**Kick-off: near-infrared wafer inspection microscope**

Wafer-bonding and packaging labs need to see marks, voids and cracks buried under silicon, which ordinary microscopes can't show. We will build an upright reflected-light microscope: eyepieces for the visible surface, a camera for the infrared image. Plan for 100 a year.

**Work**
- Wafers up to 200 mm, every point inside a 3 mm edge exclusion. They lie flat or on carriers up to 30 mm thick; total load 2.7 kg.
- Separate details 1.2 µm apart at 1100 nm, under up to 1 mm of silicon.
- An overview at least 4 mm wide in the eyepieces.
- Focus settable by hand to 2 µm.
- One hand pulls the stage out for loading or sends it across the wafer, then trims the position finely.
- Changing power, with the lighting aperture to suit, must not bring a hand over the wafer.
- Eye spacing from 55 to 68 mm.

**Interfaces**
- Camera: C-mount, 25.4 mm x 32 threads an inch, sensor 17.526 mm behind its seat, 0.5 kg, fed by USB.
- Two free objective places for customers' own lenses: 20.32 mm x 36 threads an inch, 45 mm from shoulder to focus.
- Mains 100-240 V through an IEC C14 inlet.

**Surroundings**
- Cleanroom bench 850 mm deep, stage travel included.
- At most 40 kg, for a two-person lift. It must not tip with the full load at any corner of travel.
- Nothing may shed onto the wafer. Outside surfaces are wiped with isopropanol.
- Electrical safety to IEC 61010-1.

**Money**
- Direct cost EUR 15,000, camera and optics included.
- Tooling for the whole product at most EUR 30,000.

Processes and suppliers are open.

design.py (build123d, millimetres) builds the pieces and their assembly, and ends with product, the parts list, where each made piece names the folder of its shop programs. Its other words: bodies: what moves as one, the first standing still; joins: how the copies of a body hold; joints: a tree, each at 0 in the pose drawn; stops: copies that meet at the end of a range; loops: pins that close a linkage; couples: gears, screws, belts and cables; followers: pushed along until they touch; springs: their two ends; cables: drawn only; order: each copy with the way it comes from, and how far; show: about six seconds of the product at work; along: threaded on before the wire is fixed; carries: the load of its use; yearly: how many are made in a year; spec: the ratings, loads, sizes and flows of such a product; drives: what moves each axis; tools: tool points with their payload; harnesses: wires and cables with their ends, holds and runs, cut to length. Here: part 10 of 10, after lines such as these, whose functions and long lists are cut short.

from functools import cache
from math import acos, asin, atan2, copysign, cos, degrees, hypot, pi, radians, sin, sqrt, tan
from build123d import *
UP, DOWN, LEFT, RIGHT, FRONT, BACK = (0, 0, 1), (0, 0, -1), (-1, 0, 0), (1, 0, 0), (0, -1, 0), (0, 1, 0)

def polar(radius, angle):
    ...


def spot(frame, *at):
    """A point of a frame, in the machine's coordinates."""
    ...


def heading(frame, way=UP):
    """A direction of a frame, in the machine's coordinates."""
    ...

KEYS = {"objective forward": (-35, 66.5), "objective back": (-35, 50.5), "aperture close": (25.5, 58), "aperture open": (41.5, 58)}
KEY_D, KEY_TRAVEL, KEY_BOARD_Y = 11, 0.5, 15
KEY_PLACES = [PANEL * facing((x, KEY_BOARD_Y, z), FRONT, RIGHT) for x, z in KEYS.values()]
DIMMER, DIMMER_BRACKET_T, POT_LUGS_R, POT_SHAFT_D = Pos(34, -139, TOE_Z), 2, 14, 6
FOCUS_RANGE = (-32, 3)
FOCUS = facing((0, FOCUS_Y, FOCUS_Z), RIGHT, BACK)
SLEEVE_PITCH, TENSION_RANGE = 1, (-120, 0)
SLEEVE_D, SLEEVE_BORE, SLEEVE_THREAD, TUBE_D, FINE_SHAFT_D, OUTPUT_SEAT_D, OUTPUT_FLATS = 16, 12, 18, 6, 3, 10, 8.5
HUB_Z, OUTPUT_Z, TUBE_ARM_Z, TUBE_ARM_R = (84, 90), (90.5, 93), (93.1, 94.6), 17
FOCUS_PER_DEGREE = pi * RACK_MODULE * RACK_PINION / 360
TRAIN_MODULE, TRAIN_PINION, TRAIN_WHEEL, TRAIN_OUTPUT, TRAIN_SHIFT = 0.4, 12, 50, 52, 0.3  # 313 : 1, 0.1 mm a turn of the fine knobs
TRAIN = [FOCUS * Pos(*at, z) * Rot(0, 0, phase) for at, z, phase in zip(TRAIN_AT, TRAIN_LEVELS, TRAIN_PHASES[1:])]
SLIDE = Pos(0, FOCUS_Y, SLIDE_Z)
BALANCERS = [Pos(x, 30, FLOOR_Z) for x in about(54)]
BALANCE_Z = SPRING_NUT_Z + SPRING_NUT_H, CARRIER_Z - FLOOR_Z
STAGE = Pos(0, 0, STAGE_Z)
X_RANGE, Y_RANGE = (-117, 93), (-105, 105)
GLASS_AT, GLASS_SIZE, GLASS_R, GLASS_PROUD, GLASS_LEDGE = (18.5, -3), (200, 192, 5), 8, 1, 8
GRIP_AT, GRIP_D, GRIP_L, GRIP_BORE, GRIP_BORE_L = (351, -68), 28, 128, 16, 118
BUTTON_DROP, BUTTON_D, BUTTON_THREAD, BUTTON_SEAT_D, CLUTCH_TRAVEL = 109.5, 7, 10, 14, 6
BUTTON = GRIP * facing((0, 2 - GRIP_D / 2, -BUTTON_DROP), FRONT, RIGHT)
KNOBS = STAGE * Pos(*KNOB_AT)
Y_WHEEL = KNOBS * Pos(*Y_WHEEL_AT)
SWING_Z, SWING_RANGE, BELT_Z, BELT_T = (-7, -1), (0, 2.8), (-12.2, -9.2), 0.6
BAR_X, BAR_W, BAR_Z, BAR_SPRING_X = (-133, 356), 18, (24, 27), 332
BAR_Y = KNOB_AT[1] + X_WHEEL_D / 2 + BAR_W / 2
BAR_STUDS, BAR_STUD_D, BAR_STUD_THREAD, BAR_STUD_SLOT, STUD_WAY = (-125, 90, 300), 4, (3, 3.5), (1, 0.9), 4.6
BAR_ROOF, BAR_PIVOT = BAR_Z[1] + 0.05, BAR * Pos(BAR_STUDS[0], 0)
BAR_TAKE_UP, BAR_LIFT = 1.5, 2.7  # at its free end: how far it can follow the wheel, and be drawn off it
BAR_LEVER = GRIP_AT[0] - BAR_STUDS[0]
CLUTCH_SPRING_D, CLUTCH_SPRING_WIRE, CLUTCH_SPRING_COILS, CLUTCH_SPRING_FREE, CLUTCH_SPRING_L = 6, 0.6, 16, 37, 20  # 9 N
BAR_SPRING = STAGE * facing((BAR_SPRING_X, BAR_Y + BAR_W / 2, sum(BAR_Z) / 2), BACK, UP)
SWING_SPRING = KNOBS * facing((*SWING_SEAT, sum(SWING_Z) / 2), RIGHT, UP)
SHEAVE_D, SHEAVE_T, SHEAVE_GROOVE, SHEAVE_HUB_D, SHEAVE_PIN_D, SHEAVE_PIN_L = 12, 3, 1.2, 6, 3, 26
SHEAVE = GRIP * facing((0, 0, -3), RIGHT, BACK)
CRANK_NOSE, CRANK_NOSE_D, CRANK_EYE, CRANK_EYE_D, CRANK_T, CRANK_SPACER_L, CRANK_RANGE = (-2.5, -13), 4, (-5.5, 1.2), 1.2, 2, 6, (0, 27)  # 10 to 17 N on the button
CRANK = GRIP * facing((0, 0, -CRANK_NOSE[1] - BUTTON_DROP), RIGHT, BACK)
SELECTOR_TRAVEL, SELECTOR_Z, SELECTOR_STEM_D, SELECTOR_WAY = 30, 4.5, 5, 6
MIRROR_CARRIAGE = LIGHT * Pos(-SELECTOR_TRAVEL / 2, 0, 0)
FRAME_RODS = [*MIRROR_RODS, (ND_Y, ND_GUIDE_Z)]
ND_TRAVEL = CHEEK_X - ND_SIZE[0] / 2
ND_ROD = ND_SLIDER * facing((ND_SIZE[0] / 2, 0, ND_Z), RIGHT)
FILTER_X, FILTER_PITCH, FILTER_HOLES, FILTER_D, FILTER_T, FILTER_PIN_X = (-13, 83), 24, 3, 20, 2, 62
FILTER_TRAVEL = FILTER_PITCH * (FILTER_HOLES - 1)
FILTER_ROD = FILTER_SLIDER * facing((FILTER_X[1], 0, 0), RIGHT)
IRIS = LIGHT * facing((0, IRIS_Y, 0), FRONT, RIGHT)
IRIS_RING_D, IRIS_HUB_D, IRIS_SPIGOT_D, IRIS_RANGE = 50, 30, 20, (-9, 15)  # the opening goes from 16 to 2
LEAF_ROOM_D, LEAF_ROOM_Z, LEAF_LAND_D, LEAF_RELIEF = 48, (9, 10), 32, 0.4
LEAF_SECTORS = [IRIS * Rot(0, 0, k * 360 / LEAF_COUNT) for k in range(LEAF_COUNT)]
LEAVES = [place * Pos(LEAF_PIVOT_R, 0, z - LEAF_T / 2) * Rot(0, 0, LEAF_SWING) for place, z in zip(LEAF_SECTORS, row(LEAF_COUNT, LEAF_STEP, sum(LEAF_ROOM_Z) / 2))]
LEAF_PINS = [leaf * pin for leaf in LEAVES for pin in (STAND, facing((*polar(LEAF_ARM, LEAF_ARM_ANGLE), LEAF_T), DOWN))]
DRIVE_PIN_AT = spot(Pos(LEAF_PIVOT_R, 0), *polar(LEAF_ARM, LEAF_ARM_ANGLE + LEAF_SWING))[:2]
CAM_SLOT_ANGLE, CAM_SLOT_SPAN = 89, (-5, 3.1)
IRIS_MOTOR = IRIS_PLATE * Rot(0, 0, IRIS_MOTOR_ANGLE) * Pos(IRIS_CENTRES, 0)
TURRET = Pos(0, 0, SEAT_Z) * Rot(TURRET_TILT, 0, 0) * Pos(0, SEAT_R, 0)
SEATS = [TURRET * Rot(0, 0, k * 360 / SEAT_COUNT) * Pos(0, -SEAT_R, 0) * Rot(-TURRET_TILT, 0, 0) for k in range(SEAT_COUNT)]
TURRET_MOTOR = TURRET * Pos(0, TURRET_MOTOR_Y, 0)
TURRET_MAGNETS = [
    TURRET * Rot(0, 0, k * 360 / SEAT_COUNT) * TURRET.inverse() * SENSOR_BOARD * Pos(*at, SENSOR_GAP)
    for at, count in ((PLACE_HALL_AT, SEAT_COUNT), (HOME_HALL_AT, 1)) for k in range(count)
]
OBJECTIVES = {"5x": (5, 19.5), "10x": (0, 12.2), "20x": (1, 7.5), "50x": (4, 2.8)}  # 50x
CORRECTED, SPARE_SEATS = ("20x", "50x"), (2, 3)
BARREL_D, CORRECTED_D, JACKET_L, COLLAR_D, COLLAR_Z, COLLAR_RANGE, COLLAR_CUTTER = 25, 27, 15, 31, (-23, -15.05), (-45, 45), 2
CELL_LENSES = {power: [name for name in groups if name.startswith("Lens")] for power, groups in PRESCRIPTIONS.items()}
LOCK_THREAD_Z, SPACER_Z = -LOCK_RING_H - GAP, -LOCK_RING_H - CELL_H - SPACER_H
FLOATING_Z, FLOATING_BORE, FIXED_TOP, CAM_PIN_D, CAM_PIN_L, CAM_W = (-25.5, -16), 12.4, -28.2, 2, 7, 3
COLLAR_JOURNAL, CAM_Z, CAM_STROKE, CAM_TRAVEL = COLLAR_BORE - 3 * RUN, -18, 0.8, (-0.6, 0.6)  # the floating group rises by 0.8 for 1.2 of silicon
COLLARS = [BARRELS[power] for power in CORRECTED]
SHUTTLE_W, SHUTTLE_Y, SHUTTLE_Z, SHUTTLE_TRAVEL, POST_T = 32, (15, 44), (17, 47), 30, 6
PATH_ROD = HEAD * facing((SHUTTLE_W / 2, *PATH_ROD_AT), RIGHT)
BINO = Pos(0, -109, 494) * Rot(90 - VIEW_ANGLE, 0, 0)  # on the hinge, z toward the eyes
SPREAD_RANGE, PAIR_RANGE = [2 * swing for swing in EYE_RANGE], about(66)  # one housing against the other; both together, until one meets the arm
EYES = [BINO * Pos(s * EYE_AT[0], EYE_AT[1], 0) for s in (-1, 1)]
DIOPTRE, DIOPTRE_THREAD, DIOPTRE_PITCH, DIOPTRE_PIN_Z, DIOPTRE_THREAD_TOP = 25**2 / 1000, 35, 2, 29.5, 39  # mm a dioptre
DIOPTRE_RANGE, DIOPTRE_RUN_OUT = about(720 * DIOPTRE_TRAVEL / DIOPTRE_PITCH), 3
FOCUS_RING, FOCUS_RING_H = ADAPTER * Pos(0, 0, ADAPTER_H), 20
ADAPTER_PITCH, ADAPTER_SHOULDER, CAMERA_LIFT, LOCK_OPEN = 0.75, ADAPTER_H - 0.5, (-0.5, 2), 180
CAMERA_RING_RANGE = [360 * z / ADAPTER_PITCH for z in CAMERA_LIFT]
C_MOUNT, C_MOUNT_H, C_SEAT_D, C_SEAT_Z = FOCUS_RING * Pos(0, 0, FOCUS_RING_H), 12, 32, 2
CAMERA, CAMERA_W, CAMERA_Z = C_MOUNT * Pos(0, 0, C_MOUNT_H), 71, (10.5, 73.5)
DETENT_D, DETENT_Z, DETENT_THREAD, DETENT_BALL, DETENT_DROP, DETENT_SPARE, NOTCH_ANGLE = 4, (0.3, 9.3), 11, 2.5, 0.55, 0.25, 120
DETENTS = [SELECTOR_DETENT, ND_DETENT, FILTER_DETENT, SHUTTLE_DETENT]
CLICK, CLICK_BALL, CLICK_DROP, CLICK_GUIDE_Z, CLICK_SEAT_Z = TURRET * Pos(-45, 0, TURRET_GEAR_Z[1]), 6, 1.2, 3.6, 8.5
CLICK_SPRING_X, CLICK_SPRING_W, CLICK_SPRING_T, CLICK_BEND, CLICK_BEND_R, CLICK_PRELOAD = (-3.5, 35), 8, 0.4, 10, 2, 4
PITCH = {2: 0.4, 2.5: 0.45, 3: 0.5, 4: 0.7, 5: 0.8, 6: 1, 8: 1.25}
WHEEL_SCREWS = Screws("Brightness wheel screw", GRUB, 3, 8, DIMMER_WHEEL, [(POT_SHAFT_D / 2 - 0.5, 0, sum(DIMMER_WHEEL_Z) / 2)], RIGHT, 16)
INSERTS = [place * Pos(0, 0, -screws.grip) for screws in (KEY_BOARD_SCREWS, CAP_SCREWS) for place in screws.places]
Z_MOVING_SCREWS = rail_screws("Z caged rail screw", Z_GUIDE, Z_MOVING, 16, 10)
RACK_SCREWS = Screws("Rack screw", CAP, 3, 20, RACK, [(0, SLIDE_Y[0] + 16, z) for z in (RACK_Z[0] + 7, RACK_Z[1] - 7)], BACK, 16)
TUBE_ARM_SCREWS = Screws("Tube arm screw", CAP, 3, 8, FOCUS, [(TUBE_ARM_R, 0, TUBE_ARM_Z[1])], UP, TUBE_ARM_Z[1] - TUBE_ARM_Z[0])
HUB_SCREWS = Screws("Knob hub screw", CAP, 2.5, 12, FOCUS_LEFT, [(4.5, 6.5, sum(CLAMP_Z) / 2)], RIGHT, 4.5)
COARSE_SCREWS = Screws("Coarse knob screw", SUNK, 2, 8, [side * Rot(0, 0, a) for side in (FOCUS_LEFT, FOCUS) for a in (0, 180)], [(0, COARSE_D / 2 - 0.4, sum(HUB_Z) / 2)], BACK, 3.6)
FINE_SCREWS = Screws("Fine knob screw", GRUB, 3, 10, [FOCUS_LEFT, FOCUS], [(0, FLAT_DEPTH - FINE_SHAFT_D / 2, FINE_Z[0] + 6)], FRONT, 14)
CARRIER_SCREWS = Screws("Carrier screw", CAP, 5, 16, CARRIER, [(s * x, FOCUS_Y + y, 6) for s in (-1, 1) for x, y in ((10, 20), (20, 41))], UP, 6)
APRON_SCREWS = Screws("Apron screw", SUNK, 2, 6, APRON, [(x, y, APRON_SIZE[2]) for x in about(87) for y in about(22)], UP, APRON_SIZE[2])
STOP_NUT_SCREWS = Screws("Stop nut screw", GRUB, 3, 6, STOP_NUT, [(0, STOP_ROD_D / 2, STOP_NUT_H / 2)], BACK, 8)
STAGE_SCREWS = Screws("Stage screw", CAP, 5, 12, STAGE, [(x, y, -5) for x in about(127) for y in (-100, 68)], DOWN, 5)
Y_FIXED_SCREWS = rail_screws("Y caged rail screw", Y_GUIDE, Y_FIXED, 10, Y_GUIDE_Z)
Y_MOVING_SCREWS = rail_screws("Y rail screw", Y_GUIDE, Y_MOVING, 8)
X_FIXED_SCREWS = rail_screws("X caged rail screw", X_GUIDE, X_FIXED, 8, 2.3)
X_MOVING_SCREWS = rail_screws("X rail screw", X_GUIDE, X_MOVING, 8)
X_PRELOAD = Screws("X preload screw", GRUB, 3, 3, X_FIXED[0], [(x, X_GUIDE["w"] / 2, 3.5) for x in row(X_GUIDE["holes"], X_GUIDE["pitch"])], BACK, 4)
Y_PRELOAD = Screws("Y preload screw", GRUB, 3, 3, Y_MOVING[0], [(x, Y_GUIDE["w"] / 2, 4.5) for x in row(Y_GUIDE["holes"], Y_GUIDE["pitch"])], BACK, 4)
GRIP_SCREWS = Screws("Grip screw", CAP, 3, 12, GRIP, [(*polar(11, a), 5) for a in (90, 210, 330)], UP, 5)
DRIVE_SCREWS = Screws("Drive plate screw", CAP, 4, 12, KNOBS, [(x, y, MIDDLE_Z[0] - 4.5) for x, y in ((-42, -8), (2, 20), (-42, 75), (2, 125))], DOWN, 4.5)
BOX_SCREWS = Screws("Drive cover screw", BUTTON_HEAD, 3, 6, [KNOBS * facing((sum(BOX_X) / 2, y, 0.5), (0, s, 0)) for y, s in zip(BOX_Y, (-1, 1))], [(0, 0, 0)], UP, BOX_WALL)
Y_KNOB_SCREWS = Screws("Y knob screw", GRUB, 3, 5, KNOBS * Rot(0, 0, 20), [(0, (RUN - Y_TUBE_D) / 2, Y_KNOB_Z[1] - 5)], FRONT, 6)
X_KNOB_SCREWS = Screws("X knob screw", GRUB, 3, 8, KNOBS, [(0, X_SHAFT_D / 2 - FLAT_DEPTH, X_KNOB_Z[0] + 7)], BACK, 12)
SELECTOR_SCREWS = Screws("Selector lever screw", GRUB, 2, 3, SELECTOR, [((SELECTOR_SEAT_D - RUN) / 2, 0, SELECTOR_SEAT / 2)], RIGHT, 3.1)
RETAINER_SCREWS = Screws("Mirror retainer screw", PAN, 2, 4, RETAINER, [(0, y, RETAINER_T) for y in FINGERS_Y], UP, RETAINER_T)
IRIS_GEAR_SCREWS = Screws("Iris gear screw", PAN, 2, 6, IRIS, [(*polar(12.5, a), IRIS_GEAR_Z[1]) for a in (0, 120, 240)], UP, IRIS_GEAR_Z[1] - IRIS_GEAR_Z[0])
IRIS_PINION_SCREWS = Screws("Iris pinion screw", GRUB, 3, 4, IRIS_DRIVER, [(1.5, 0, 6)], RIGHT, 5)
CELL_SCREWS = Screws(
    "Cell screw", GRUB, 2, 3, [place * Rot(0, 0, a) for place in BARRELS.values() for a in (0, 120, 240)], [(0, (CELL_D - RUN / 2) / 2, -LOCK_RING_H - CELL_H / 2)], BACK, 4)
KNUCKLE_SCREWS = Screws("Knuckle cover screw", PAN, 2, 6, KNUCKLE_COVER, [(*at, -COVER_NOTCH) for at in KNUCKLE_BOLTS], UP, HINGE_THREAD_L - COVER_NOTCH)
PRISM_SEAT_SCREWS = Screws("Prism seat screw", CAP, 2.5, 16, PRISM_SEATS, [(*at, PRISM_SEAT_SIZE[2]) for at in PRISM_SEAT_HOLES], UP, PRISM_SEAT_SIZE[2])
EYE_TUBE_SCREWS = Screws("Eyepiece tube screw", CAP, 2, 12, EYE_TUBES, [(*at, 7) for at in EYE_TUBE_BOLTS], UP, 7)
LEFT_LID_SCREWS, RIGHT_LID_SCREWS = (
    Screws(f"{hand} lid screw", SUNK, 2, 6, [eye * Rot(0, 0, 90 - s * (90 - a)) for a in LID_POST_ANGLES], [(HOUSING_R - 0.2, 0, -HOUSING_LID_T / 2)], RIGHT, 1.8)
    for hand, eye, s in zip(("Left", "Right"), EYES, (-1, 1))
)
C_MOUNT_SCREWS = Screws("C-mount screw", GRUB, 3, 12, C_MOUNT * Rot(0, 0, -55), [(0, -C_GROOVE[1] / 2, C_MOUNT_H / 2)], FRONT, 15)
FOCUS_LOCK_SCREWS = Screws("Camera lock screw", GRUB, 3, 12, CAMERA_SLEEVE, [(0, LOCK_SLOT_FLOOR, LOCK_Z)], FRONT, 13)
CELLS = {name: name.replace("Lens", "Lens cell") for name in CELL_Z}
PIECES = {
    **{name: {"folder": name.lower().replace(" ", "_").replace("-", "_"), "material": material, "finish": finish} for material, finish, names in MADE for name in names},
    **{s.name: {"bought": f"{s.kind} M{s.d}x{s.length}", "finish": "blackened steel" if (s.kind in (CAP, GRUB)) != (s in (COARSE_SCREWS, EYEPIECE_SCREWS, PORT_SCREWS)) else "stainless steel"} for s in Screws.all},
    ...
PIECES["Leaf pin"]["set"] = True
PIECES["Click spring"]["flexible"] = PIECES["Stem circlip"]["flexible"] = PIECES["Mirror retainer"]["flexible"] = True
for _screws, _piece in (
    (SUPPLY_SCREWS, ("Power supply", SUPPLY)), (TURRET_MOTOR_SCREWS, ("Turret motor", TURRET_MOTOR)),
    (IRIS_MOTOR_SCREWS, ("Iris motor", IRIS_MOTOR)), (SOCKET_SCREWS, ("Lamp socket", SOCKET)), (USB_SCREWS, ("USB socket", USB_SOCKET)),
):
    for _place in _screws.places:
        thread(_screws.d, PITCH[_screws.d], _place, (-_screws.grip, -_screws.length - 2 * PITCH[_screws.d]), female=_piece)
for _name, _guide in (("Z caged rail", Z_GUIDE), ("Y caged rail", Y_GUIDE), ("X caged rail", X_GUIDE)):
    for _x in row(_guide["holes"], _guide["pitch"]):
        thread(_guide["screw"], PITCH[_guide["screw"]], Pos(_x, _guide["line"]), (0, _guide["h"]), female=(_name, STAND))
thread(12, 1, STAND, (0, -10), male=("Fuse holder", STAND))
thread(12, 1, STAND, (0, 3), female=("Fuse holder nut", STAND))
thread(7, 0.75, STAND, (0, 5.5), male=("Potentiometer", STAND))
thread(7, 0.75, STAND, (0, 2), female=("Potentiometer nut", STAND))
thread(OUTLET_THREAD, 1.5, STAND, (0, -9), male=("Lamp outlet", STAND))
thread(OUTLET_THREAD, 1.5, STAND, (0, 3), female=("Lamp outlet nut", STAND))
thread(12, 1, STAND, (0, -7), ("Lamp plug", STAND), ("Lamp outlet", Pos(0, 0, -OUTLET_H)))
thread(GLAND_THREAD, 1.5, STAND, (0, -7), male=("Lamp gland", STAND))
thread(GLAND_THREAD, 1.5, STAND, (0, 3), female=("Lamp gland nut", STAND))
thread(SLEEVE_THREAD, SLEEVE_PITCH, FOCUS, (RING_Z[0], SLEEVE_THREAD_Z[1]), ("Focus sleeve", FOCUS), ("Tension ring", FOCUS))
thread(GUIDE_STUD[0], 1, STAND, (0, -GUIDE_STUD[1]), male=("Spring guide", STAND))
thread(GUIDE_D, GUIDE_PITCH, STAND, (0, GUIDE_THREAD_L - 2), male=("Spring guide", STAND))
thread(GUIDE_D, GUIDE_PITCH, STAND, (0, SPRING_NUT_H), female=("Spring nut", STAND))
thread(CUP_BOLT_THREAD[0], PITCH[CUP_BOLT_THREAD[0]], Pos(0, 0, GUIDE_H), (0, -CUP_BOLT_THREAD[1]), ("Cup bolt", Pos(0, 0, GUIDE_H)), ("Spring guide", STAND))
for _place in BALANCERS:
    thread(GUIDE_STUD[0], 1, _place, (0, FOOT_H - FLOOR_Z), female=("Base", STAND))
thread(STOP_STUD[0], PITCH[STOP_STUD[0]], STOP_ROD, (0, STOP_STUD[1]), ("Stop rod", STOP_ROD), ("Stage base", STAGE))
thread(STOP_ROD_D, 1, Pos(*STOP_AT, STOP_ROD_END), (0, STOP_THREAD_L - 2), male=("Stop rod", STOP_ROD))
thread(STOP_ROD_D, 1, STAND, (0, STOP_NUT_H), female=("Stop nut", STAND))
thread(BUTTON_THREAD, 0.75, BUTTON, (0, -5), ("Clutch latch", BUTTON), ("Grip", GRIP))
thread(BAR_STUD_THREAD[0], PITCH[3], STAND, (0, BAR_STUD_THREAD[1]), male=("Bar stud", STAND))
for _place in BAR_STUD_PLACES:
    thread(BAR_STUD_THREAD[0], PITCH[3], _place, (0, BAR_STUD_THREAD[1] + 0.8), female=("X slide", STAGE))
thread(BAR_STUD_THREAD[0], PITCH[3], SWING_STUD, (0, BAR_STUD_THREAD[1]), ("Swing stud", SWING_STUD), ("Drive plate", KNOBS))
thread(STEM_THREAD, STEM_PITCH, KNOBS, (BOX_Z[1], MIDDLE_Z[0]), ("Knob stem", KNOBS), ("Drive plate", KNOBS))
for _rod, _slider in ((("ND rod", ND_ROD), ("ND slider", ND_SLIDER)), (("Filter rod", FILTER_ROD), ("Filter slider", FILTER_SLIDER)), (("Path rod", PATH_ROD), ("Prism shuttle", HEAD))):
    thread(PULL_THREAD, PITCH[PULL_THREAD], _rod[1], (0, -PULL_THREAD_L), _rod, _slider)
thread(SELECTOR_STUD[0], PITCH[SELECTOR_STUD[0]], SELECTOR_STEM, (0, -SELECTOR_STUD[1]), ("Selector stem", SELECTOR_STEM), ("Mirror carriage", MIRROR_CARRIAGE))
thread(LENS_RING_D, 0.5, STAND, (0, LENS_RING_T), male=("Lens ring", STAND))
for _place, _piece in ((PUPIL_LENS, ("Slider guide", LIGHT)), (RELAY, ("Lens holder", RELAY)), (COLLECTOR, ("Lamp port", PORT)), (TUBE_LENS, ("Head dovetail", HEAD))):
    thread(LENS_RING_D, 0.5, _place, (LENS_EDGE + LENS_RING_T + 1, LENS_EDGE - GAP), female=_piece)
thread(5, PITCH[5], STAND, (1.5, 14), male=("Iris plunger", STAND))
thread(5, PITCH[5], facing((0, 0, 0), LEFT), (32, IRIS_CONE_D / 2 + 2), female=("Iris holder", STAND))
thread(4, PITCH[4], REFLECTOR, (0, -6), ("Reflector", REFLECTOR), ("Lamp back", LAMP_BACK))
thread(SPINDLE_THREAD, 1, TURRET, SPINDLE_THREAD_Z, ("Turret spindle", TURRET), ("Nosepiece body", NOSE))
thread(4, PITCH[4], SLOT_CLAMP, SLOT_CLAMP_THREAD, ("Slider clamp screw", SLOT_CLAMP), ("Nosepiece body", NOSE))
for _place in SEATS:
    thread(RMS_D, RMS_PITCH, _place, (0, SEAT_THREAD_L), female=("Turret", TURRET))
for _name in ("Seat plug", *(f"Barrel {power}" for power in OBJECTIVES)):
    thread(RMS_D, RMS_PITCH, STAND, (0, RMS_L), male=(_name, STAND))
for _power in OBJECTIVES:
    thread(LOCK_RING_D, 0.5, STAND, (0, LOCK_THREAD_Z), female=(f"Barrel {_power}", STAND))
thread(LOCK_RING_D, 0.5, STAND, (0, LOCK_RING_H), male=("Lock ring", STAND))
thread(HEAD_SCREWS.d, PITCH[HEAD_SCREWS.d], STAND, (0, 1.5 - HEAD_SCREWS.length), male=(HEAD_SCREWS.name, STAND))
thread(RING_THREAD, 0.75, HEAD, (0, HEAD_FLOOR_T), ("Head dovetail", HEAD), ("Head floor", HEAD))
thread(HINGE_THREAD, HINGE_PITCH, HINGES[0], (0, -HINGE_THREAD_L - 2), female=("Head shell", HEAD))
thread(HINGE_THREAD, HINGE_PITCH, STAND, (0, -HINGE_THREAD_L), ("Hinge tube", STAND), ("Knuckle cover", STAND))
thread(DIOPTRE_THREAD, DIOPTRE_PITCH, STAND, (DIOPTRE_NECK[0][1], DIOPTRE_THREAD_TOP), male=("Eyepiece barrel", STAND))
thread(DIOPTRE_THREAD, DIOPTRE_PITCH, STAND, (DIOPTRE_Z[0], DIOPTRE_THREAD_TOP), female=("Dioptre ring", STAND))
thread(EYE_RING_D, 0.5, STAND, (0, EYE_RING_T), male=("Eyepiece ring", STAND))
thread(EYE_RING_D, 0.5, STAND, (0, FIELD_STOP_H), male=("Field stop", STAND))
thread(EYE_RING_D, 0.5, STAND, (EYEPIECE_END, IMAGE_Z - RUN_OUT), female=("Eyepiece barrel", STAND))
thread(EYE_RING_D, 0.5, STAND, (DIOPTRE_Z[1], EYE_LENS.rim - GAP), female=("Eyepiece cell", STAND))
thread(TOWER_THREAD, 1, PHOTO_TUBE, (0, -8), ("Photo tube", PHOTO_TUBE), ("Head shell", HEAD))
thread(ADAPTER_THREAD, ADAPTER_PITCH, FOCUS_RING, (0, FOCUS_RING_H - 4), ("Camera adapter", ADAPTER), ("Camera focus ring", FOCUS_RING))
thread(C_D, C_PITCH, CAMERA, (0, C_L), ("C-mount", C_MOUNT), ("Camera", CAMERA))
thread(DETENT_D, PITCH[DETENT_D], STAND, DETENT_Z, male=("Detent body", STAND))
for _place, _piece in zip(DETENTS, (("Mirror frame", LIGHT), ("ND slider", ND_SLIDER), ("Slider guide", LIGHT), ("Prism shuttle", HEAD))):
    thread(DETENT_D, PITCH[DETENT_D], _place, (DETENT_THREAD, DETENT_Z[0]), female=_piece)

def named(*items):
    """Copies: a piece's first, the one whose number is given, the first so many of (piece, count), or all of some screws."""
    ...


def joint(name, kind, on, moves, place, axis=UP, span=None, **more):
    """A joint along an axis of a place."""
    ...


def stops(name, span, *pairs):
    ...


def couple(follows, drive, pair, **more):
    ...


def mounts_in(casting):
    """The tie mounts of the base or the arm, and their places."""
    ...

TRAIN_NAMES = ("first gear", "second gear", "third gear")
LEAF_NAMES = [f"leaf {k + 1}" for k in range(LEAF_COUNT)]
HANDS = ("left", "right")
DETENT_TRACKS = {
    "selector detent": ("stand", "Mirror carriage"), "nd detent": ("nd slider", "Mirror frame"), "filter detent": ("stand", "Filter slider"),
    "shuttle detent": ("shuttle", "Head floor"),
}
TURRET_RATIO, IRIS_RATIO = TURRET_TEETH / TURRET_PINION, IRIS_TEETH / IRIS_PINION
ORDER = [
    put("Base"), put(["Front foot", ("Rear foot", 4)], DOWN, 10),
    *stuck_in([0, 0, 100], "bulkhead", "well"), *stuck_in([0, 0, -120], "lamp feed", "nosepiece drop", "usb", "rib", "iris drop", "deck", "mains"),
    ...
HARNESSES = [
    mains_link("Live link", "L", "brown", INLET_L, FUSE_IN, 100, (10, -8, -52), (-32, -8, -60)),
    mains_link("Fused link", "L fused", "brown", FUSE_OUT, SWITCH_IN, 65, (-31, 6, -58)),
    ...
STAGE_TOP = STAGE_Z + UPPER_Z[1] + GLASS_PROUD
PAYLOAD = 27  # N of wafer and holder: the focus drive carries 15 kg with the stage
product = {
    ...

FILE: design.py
    "pieces": PIECES,
    # Set once and locked by their screws, and so no bodies of their own: stop nut, iris case, head, C-mount and dummy slider
    "bodies": {
        "stand": named("Base"),
        **{key: [f"Key cap-{k + 1}"] for k, key in enumerate(KEYS)},
        "brightness wheel": named("Brightness wheel", "Potentiometer shaft", WHEEL_SCREWS),
        "coarse knobs": named(("Coarse knob", 2), "Gear plate", "Knob hub", "Coarse tube", "Tube arm", ("Gear pin", 3), TUBE_ARM_SCREWS, HUB_SCREWS, COARSE_SCREWS),
        "fine knobs": named(("Fine knob", 2), "Fine shaft", "Input gear", ("Fine spring washer", 2), FINE_SCREWS),
        **{name: [f"Train pinion-{k + 1}", f"Train wheel-{k + 1}"] for k, name in enumerate(TRAIN_NAMES)},
        "tension ring": named("Tension ring"),
        "output gear": named("Output gear"),
        "pinion": named("Pinion shaft"),
        "carrier": named(
            "Focus slide", "Rack", "Rack shim", ("Z caged rail", 2), "Stage carrier", "Carrier apron", "Stage base", ("Y caged rail", 2), "End pin-1", "End buffer-1", "Stop rod", "Stop nut", ("Spring cup", 2),
            Z_MOVING_SCREWS, RACK_SCREWS, CARRIER_SCREWS, APRON_SCREWS, STAGE_SCREWS, Y_FIXED_SCREWS, STOP_NUT_SCREWS),
        "y slide": named(
            "Y slide", ("Y rail", 2), ("X caged rail", 2), "End pin-2", "End buffer-2", "Drive plate", "Drive cover", "Knob stem", ("Stem bush", 2), ("Stem circlip", 2), "Swing stud", "Swing spring",
            Y_MOVING_SCREWS, X_FIXED_SCREWS, X_PRELOAD, Y_PRELOAD, DRIVE_SCREWS, BOX_SCREWS),
        "x slide": named(
            "X slide", ("X rail", 2), "Stage glass", "Clutch lid", "Grip", "Clutch latch", "Cable sheave", ("Crank spacer", 2), ("Sheave pin", 2), ("Bar stud", len(BAR_STUDS)), "Clutch spring-1",
            X_MOVING_SCREWS, GRIP_SCREWS),
        "x knob": named("X shaft", "X spacer", "X wheel", "X knob", X_KNOB_SCREWS),
        "y knob": named("Y tube", "Y knob", Y_KNOB_SCREWS),
        "swing arm": named("Swing arm", "Lift post", "Lift roller", "Swing dowel", "Y belt"),
        "y wheel": named("Y pulley", "Y spacer", "Y wheel"),
        "clutch button": named("Clutch button"),
        "clutch crank": named("Clutch crank"),
        "clutch bar": named("Clutch bar"),
        "mirror carriage": named("Mirror carriage", "Selector stem", "Selector lever", "Infrared half mirror", "Visible half mirror", "Mirror retainer", ("Absorber", 2), RETAINER_SCREWS, SELECTOR_SCREWS),
        "nd slider": named("ND slider", "ND filter", "ND rod", "Detent body-2"),
        "filter slider": named("Filter slider", "Band-pass filter", "Filter pin", "Filter rod"),
        "iris ring": named("Iris ring", "Iris gear", "Iris magnet", IRIS_GEAR_SCREWS),
        **{name: [f"Iris leaf-{k}", f"Leaf pin-{2 * k - 1}", f"Leaf pin-{2 * k}"] for k, name in enumerate(LEAF_NAMES, 1)},
        "iris rotor": named("Iris motor shaft", "Iris pinion", IRIS_PINION_SCREWS),
        "turret": named(
            "Turret", "Turret ring", ("Turret bearing outer", 2), *(f"{name} {power}" for power in OBJECTIVES for name in ("Barrel", "Front lens")), *CELLS, *CELLS.values(),
            ("Plain jacket", 2), ("Collar jacket", 2), ("Cam spring", 2), ("Cell spacer", len(OBJECTIVES)), CELL_SCREWS,
            ("Lock ring", len(OBJECTIVES)), ("Seat plug", len(SPARE_SEATS)), ("Turret magnet", len(TURRET_MAGNETS))),
        "click": named("Click ball"),
        "turret rotor": named("Turret motor shaft", "Drive dog", "Turret pinion"),
        **{f"collar {power}": [f"Correction collar-{k + 1}"] for k, power in enumerate(CORRECTED)},
        **{f"corrector {power}": named(f"Floating cell-{k + 1}", f"Correction lens {power}", f"Collar pin-{k + 1}") for k, power in enumerate(CORRECTED)},
        "camera lock": named(FOCUS_LOCK_SCREWS),
        "camera ring": named("Camera focus ring"),
        "camera": named("Camera sleeve", "C-mount", "Camera", C_MOUNT_SCREWS),
        "shuttle": named("Prism shuttle", "Erecting prism", "Path rod", "Detent body-4"),
        **{name: [f"Detent ball-{k + 1}"] for k, name in enumerate(DETENT_TRACKS)},
        **{f"{hand} housing": named(
            f"{hand.title()} housing", f"{hand.title()} housing lid", *own,
            *(f"{name}-{k}" for name in ("Prism seat", "Eyepiece tube", "Eyepiece barrel", "Field stop", "Eyepiece screw")),
            *named(PRISM_SEAT_SCREWS)[2 * k - 2:2 * k], *named(EYE_TUBE_SCREWS)[3 * k - 3:3 * k],
        ) for k, hand, own in zip((1, 2), HANDS, (
            ("Splitter prism", "Compensator", "Knuckle cover", "Knuckle washer", "Hinge tube-2", "Hinge shim-2", "Hinge spring washer-2", KNUCKLE_SCREWS, LEFT_LID_SCREWS),
            ("Rhomb prism", "Hinge cap", ("Spacing pin", 2), RIGHT_LID_SCREWS),
        ))},
        **{f"{hand} dioptre ring": [
            f"{name}-{k}" for name in ("Dioptre ring", "Eyepiece cell", "Field lens", "Eyepiece spacer", "Eye lens", "Eyepiece ring", "Eye guard", "Dioptre stop screw")
        ] for k, hand in enumerate(HANDS, 1)},
    },

    # Hinge tubes, turret spindle, knob stem, studs, pull rods, selector stem, sleeve screws and preload screws have locking adhesive in their threads, which is not listed
    "joins": [[*named(a, b), how] for how, pairs in {
        "glue": [  # feet, clutch lid and tie mounts stick by adhesive tape
            *((foot, "Base") for foot in named("Front foot", ("Rear foot", 4))), ("Clutch lid", "X slide"), ("Selector panel", "Arm"),
            *((mount, casting) for casting in ("Base", "Arm") for mount in mounts_in(casting)),
            ("Iris magnet", "Iris gear"), ("Iris sensor", "Iris case"), *((magnet, "Turret ring") for magnet in named(("Turret magnet", len(TURRET_MAGNETS)))),
            ("ND filter", "ND slider"), ("Band-pass filter", "Filter slider"),
            *CELLS.items(), ("Absorber-1", "Mirror carriage"), ("Absorber-2", "Mirror carriage"), ("Illuminator stop", "Slider guide"),
            *((rod, "Mirror frame") for rod in named(("Mirror rod", len(FRAME_RODS)))),
            *((f"Front lens {power}", f"Barrel {power}") for power in OBJECTIVES), *((CELLS[name], f"Barrel {power}") for power in CORRECTED for name in CELL_LENSES[power][:-1]),
            *zip(named(("Plain jacket", 2), ("Collar jacket", 2)), (f"Barrel {power}" for power in OBJECTIVES)), ("Dust window", "Head dovetail"),
            *((name, f"Floating cell-{k}") for k, power in enumerate(CORRECTED, 1) for name in (f"Correction lens {power}", f"Collar pin-{k}")),
            *((f"Shuttle rod-{a}", f"Rod post-{b}") for a in (1, 2) for b in (1, 2)),
            ("Drive dog", "Turret motor shaft"), ("Turret ring", "Turret"), ("Turret bearing outer-1", "Turret"), ("Turret bearing outer-2", "Turret"),
            ("Erecting prism", "Prism shuttle"), ("Splitter prism", "Prism seat-1"), ("Rhomb prism", "Prism seat-2"), ("Hinge cap", "Right housing"),
            ("Compensator", "Splitter prism"), ("Path glass", "Photo tube"), ("Eyepiece cell-1", "Dioptre ring-1"), ("Eyepiece cell-2", "Dioptre ring-2")],
        # Standoffs and earth stud are clinched, inserts heat-set, eye guards and buffers stretched on, and the bulb stands in spring contacts
        "press": [
            ("Column dowel-1", "Base"), ("Column dowel-2", "Base"), *((post, "Bottom cover") for post in named(("Standoff", 4))),
            ("Earth stud", "Mains plate"), *zip(named(("Insert", len(INSERTS))), ["Front panel"] * 4 + ["Panel cap"] * 2), ("Input gear", "Fine shaft"),
            *zip(named(("Train wheel", 3)), named(("Train pinion", 3))), *((pin, "Gear plate") for pin in named(("Gear pin", 3))),
            ("End pin-1", "Stage base"), ("End pin-2", "Y slide"), ("Sheave pin-1", "Grip"), ("Sheave pin-2", "Grip"),
            ("Lift post", "Swing arm"), ("Lift roller", "Lift post"), ("Swing dowel", "Swing arm"),
            ("Filter pin", "Filter slider"), ("Iris pin", "Iris case"), ("Spacing pin-1", "Right housing"), ("Spacing pin-2", "Right housing"),
            ("Halogen bulb", "Lamp socket"), ("X wheel", "X shaft"), ("Y wheel", "Y pulley"), ("Stem bush-1", "Knob stem"), ("Stem bush-2", "Knob stem"),
            ("Eye guard-1", "Dioptre ring-1"), ("Eye guard-2", "Dioptre ring-2"), ("End buffer-1", "End pin-1"), ("End buffer-2", "End pin-2")],
        "solder": [("Tube arm", "Coarse tube"), *((key, "Switch board") for key in named(("Key switch", len(KEYS))))],
        "stake": [(f"Leaf pin-{k + 1}", f"Iris leaf-{k // 2 + 1}") for k in range(len(LEAF_PINS))],
        "clamp": [("Knob hub", "Coarse tube")],
        "snap": [("Mains switch", "Mains plate"), ("Lid plug", "Arm lid"), *((f"{cap}-{k}", seat) for cap, seat in (("Slot blank", "Side plate"), ("Analyser blank", "Arm")) for k in (1, 2))],
        "rests": [("Stage glass", "X slide")],
    }.items() for a, b in pairs],
    "joints": [
        joint("coarse focus", "hinge", "stand", "coarse knobs", FOCUS, UP, [z / FOCUS_PER_DEGREE for z in FOCUS_RANGE], holds_by=named("Friction washer", "Gear plate")),
        joint("fine focus", "hinge", "coarse knobs", "fine knobs", FOCUS, holds_by=named("Fine spring washer", "Coarse knob")),
        *[joint(name, "hinge", "coarse knobs", name, place) for name, place in zip(TRAIN_NAMES, TRAIN)],
        joint("output gear", "hinge", "coarse knobs", "output gear", FOCUS),
        joint("tension", "screw", "stand", "tension ring", FOCUS, UP, TENSION_RANGE, pitch=SLEEVE_PITCH),
        joint("pinion", "hinge", "stand", "pinion", FOCUS),
        joint("focus", "slide", "stand", "carrier", SLIDE, UP, FOCUS_RANGE),
        joint("stage y", "slide", "carrier", "y slide", STAGE, BACK, Y_RANGE),
        joint("stage x", "slide", "y slide", "x slide", STAGE, RIGHT, X_RANGE),
        joint("x knob", "hinge", "y slide", "x knob", KNOBS),
        joint("y knob", "hinge", "y slide", "y knob", KNOBS),
        joint("swing arm", "hinge", "y slide", "swing arm", KNOBS, DOWN, SWING_RANGE),
        joint("y wheel", "hinge", "swing arm", "y wheel", Y_WHEEL),
        joint("clutch", "slide", "x slide", "clutch button", BUTTON, DOWN, (0, CLUTCH_TRAVEL)),
        joint("clutch crank", "hinge", "x slide", "clutch crank", CRANK, UP, CRANK_RANGE),
        joint("clutch bar", "hinge", "x slide", "clutch bar", BAR_PIVOT, UP, (0, degrees(BAR_LIFT / BAR_LEVER))),
        joint("nosepiece", "hinge", "stand", "turret", TURRET),
        joint("click", "slide", "stand", "click", CLICK, UP, (0, CLICK_DROP + DETENT_SPARE)),
        joint("turret motor", "hinge", "stand", "turret rotor", TURRET_MOTOR),
        *[joint(f"collar {power}", "hinge", "turret", f"collar {power}", place, UP, COLLAR_RANGE) for power, place in zip(CORRECTED, COLLARS)],
        *[joint(f"corrector {power}", "slide", f"collar {power}", f"corrector {power}", place, UP, CAM_TRAVEL) for power, place in zip(CORRECTED, COLLARS)],
        joint("aperture", "hinge", "stand", "iris ring", IRIS, UP, IRIS_RANGE),
        *[joint(name, "hinge", "stand", name, place) for name, place in zip(LEAF_NAMES, LEAVES)],
        joint("iris motor", "hinge", "stand", "iris rotor", IRIS_MOTOR),
        joint("infrared selector", "slide", "stand", "mirror carriage", MIRROR_CARRIAGE, RIGHT, (0, SELECTOR_TRAVEL)),
        joint("nd filter", "slide", "stand", "nd slider", ND_ROD, UP, (0, ND_TRAVEL)),
        joint("band filter", "slide", "stand", "filter slider", FILTER_ROD, DOWN, (0, FILTER_TRAVEL), comes_out=True),
        joint("camera path", "slide", "stand", "shuttle", PATH_ROD, UP, (0, SHUTTLE_TRAVEL)),
        # Half a turn frees the sleeve; nothing keeps the lock screw from being turned right out
        joint("camera lock", "screw", "stand", "camera lock", FOCUS_LOCK_SCREWS.places[0], UP, (0, LOCK_OPEN), pitch=PITCH[FOCUS_LOCK_SCREWS.d]),
        joint("camera ring", "screw", "stand", "camera ring", FOCUS_RING, UP, CAMERA_RING_RANGE, pitch=ADAPTER_PITCH, after={"camera lock": LOCK_OPEN}),
        joint("camera focus", "slide", "stand", "camera", C_MOUNT, UP, CAMERA_LIFT, after={"camera lock": LOCK_OPEN}),
        joint("binocular swing", "hinge", "stand", "left housing", BINO, DOWN, PAIR_RANGE, holds_by=named("Hinge plate", "Left housing")),
        joint("eye spacing", "hinge", "left housing", "right housing", BINO, UP, SPREAD_RANGE, holds_by=named("Knuckle washer", "Right housing")),
        *[joint(f"{hand} dioptre", "screw", f"{hand} housing", f"{hand} dioptre ring", eye, UP, DIOPTRE_RANGE, pitch=DIOPTRE_PITCH) for hand, eye in zip(HANDS, EYES)],
        *[joint(name, "slide", on, name, place, UP, (0, DETENT_DROP + DETENT_SPARE)) for (name, (on, _)), place in zip(DETENT_TRACKS.items(), DETENTS)],
        joint("brightness", "hinge", "stand", "brightness wheel", DIMMER, UP, (-150, 150)),
        *[joint(key, "slide", "stand", key, place, DOWN, (0, KEY_TRAVEL)) for key, place in zip(KEYS, KEY_PLACES)],
    ],
    "stops": [
        *stops("focus", FOCUS_RANGE, ("Focus slide", "Focus block"), ("Stop nut", "Stop lug")),
        *stops("stage y", Y_RANGE, ("Y slide", "End buffer-1")),
        *stops("stage x", X_RANGE, ("X slide", "End buffer-2")),
        *stops("clutch bar", [0], ("Clutch bar", "X wheel")),
        *stops("clutch", [CLUTCH_TRAVEL], ("Clutch button", "Clutch latch")),
        *stops("infrared selector", (0, SELECTOR_TRAVEL), ("Mirror carriage", "Mirror frame")),
        *stops("nd filter", (0, ND_TRAVEL), ("ND rod", "Arm"), ("ND slider", "Mirror frame")),
        *stops("band filter", [FILTER_TRAVEL], ("Filter pin", "Guide lid")),
        *stops("camera ring", CAMERA_RING_RANGE[:1], ("Camera focus ring", "Camera adapter")),
        *stops("camera focus", CAMERA_LIFT, ("Camera sleeve", "Camera lock screw")),
        *stops("camera path", (0, SHUTTLE_TRAVEL), ("Prism shuttle", "Rod post-1"), ("Prism shuttle", "Rod post-2")),
        *stops("eye spacing", SPREAD_RANGE, ("Spacing pin", "Left housing")),
        *[stop for k, hand in enumerate(HANDS) for stop in stops(f"{hand} dioptre", DIOPTRE_RANGE, *((f"{name}-{k + 1}", f"Eyepiece barrel-{k + 1}") for name in ("Dioptre ring", "Dioptre stop screw")))],
        *[stop for k, power in enumerate(CORRECTED) for stop in stops(f"collar {power}", COLLAR_RANGE, (f"Collar pin-{k + 1}", f"Barrel {power}"))],
    ],
    "loops": [
        {"between": ["pinion", "output gear"], "at": spot(FOCUS, 0, OUTPUT_FLATS / 2, sum(OUTPUT_Z) / 2), "axis": RIGHT},  # the gear drives the shaft by its flats
        *[
            {"between": ["iris ring", name], "type": "slot", "at": spot(place, *DRIVE_PIN_AT, LEAF_ROOM_Z[1]), "axis": heading(IRIS), "along": heading(place, (*polar(1, CAM_SLOT_ANGLE), 0))}
            for name, place in zip(LEAF_NAMES, LEAF_SECTORS)
        ],
    ],
    "couples": [
        # The coarse knobs carry the gear train round with the pinion; the fine knobs add 1.15 degrees, or 0.1 mm, a turn.
        couple("first gear", "fine focus", ("Train wheel-1", "Input gear"), ratio=-TRAIN_PINION / TRAIN_WHEEL),
        couple("second gear", "first gear", ("Train wheel-2", "Train pinion-1"), ratio=-TRAIN_PINION / TRAIN_WHEEL),
        couple("third gear", "second gear", ("Train wheel-3", "Train pinion-2"), ratio=-TRAIN_PINION / TRAIN_WHEEL),
        couple("output gear", "third gear", ("Output gear", "Train pinion-3"), ratio=-TRAIN_PINION / TRAIN_OUTPUT),
        couple("focus", "pinion", ("Rack", "Pinion shaft"), ratio=FOCUS_PER_DEGREE),
        couple("x knob", "stage x", ("X wheel", "Clutch bar"), friction=True),
        couple("y wheel", "stage y", ("Y wheel", "Stage base"), friction=True),
        couple("y knob", "y wheel", ("Y tube", "Y pulley"), belt="Y belt-1"),
        {"follows": "clutch bar", "drive": "clutch crank", "ratio": -CRANK_EYE[0] / BAR_LEVER, "cable": True},
        couple("turret motor", "nosepiece", ("Turret pinion", "Turret ring"), ratio=-TURRET_RATIO),
        couple("iris motor", "aperture", ("Iris pinion", "Iris gear"), ratio=-IRIS_RATIO),
    ],
    "followers": [
        {"joint": "clutch crank", "between": named("Clutch crank", "Clutch button"), "toward": -1},
        {"joint": "swing arm", "between": named("Lift roller", "Clutch bar"), "toward": -1},
        {"joint": "camera focus", "between": named("Camera sleeve", "Camera focus ring"), "toward": -1},
        {"joint": "click", "between": named("Click ball", "Turret ring"), "toward": -1},
        *[{"joint": f"corrector {power}", "between": named(f"Collar pin-{k + 1}", f"Barrel {power}"), "toward": -1} for k, power in enumerate(CORRECTED)],
        *[{"joint": name, "between": named(f"Detent ball-{k + 1}", track), "toward": -1} for k, (name, (_, track)) in enumerate(DETENT_TRACKS.items())],
    ],
    "springs": [
        {"copy": "Click spring-1", "from": ["stand", spot(CLICK, CLICK_SPRING_X[1], 0, CLICK_SEAT_Z)], "to": ["click", spot(CLICK, 0, 0, CLICK_BALL - CLICK_DROP)]},
        *[{"copy": f"Balance spring-{k + 1}", "from": ["stand", spot(place, 0, 0, BALANCE_Z[0])], "to": ["carrier", spot(place, 0, 0, BALANCE_Z[1])]} for k, place in enumerate(BALANCERS)],
        {"copy": "Clutch spring-1", "from": ["clutch bar", spot(BAR_SPRING)], "to": ["x slide", spot(BAR_SPRING, 0, 0, CLUTCH_SPRING_L)]},
        {"copy": "Swing spring-1", "from": ["swing arm", spot(SWING_SPRING)], "to": ["y slide", spot(SWING_SPRING, 0, 0, CLUTCH_SPRING_L)]},
        *[
            {"copy": f"Cam spring-{k + 1}", "from": [f"corrector {power}", spot(COLLARS[k], 0, 0, FLOATING_Z[1])], "to": ["turret", spot(COLLARS[k], 0, 0, SPACER_Z)]}
            for k, power in enumerate(CORRECTED)
        ],
    ],
    "harnesses": HARNESSES,
    "cables": [{"d": 0.8, "finish": "steel", "through": [
        ["clutch crank", spot(CRANK, CRANK_EYE[0], CRANK_EYE[1] + CRANK_NOSE_D / 2), UP],
        ["x slide", spot(SHEAVE, SHEAVE_D / 2 + 0.4, 0, 0), UP],
        ["x slide", spot(SHEAVE, 0, SHEAVE_D / 2 + 0.4, 0), FRONT],
        ["clutch bar", spot(SHEAVE, BAR_Y + BAR_W / 2 - GRIP_AT[1], SHEAVE_D / 2 + 0.4, 0), FRONT],
    ]}],
    "drives": [
        {"joint": "nosepiece", "by": named("Turret motor", "Turret motor shaft"), "rated": 0.37, "peak": 0.9, "speed": 100, "brake": False},
        {"joint": "aperture", "by": named("Iris motor", "Iris motor shaft"), "rated": 0.048, "peak": 0.06, "speed": 60, "brake": False},
    ],
    "tools": [{"on": "Stage glass-1", "at": [*GLASS_AT, STAGE_TOP], "payload_kg": PAYLOAD / 10}],
    "carries": [{"on": ["Stage glass-1"], "newtons": PAYLOAD}],
    "order": ORDER,
    "show": [
        {"move": {"coarse focus": -230, "clutch": CLUTCH_TRAVEL}, "seconds": 0.8},
        {"move": {"stage y": -100, "stage x": 80}, "seconds": 1},
        {"move": {"stage y": 45, "stage x": -70}, "seconds": 1.2},
        {"move": {"coarse focus": 0, "clutch": 0, "brightness": 90}, "seconds": 0.8},
        {"move": {"infrared selector": SELECTOR_TRAVEL, "band filter": FILTER_PITCH, "nd filter": ND_TRAVEL, "camera path": SHUTTLE_TRAVEL}, "seconds": 0.8},
        {"move": {"nosepiece": -60, "aperture": 12}, "seconds": 0.8},
        {"move": {"coarse focus": 0, "fine focus": 720, "collar 20x": 30, "stage y": 20, "stage x": -30}, "seconds": 1.2},
    ],
    "spec": {
        "grams": 35000,
        "volts": 230, "watts": 130, "wafer": 200,
        "work": [{"drive": "coarse focus", "by": "hand", "out": "focus", "travel": FOCUS_RANGE[1] - FOCUS_RANGE[0], "newtons": PAYLOAD}],
        # Against a stop, a fine knob slips the coarse knobs at the tension ring; the steel output gear bears all of a coarse knob's torque.
        "loads": [{"joint": "coarse focus", "newton_metres": 1.5}, {"joint": "fine focus", "newton_metres": 0.005}],
        "mates": [["C-mount-1", "C-mount", spot(CAMERA), UP], ["Turret-1", "RMS objective thread", spot(SEATS[0]), DOWN]],
    },
}
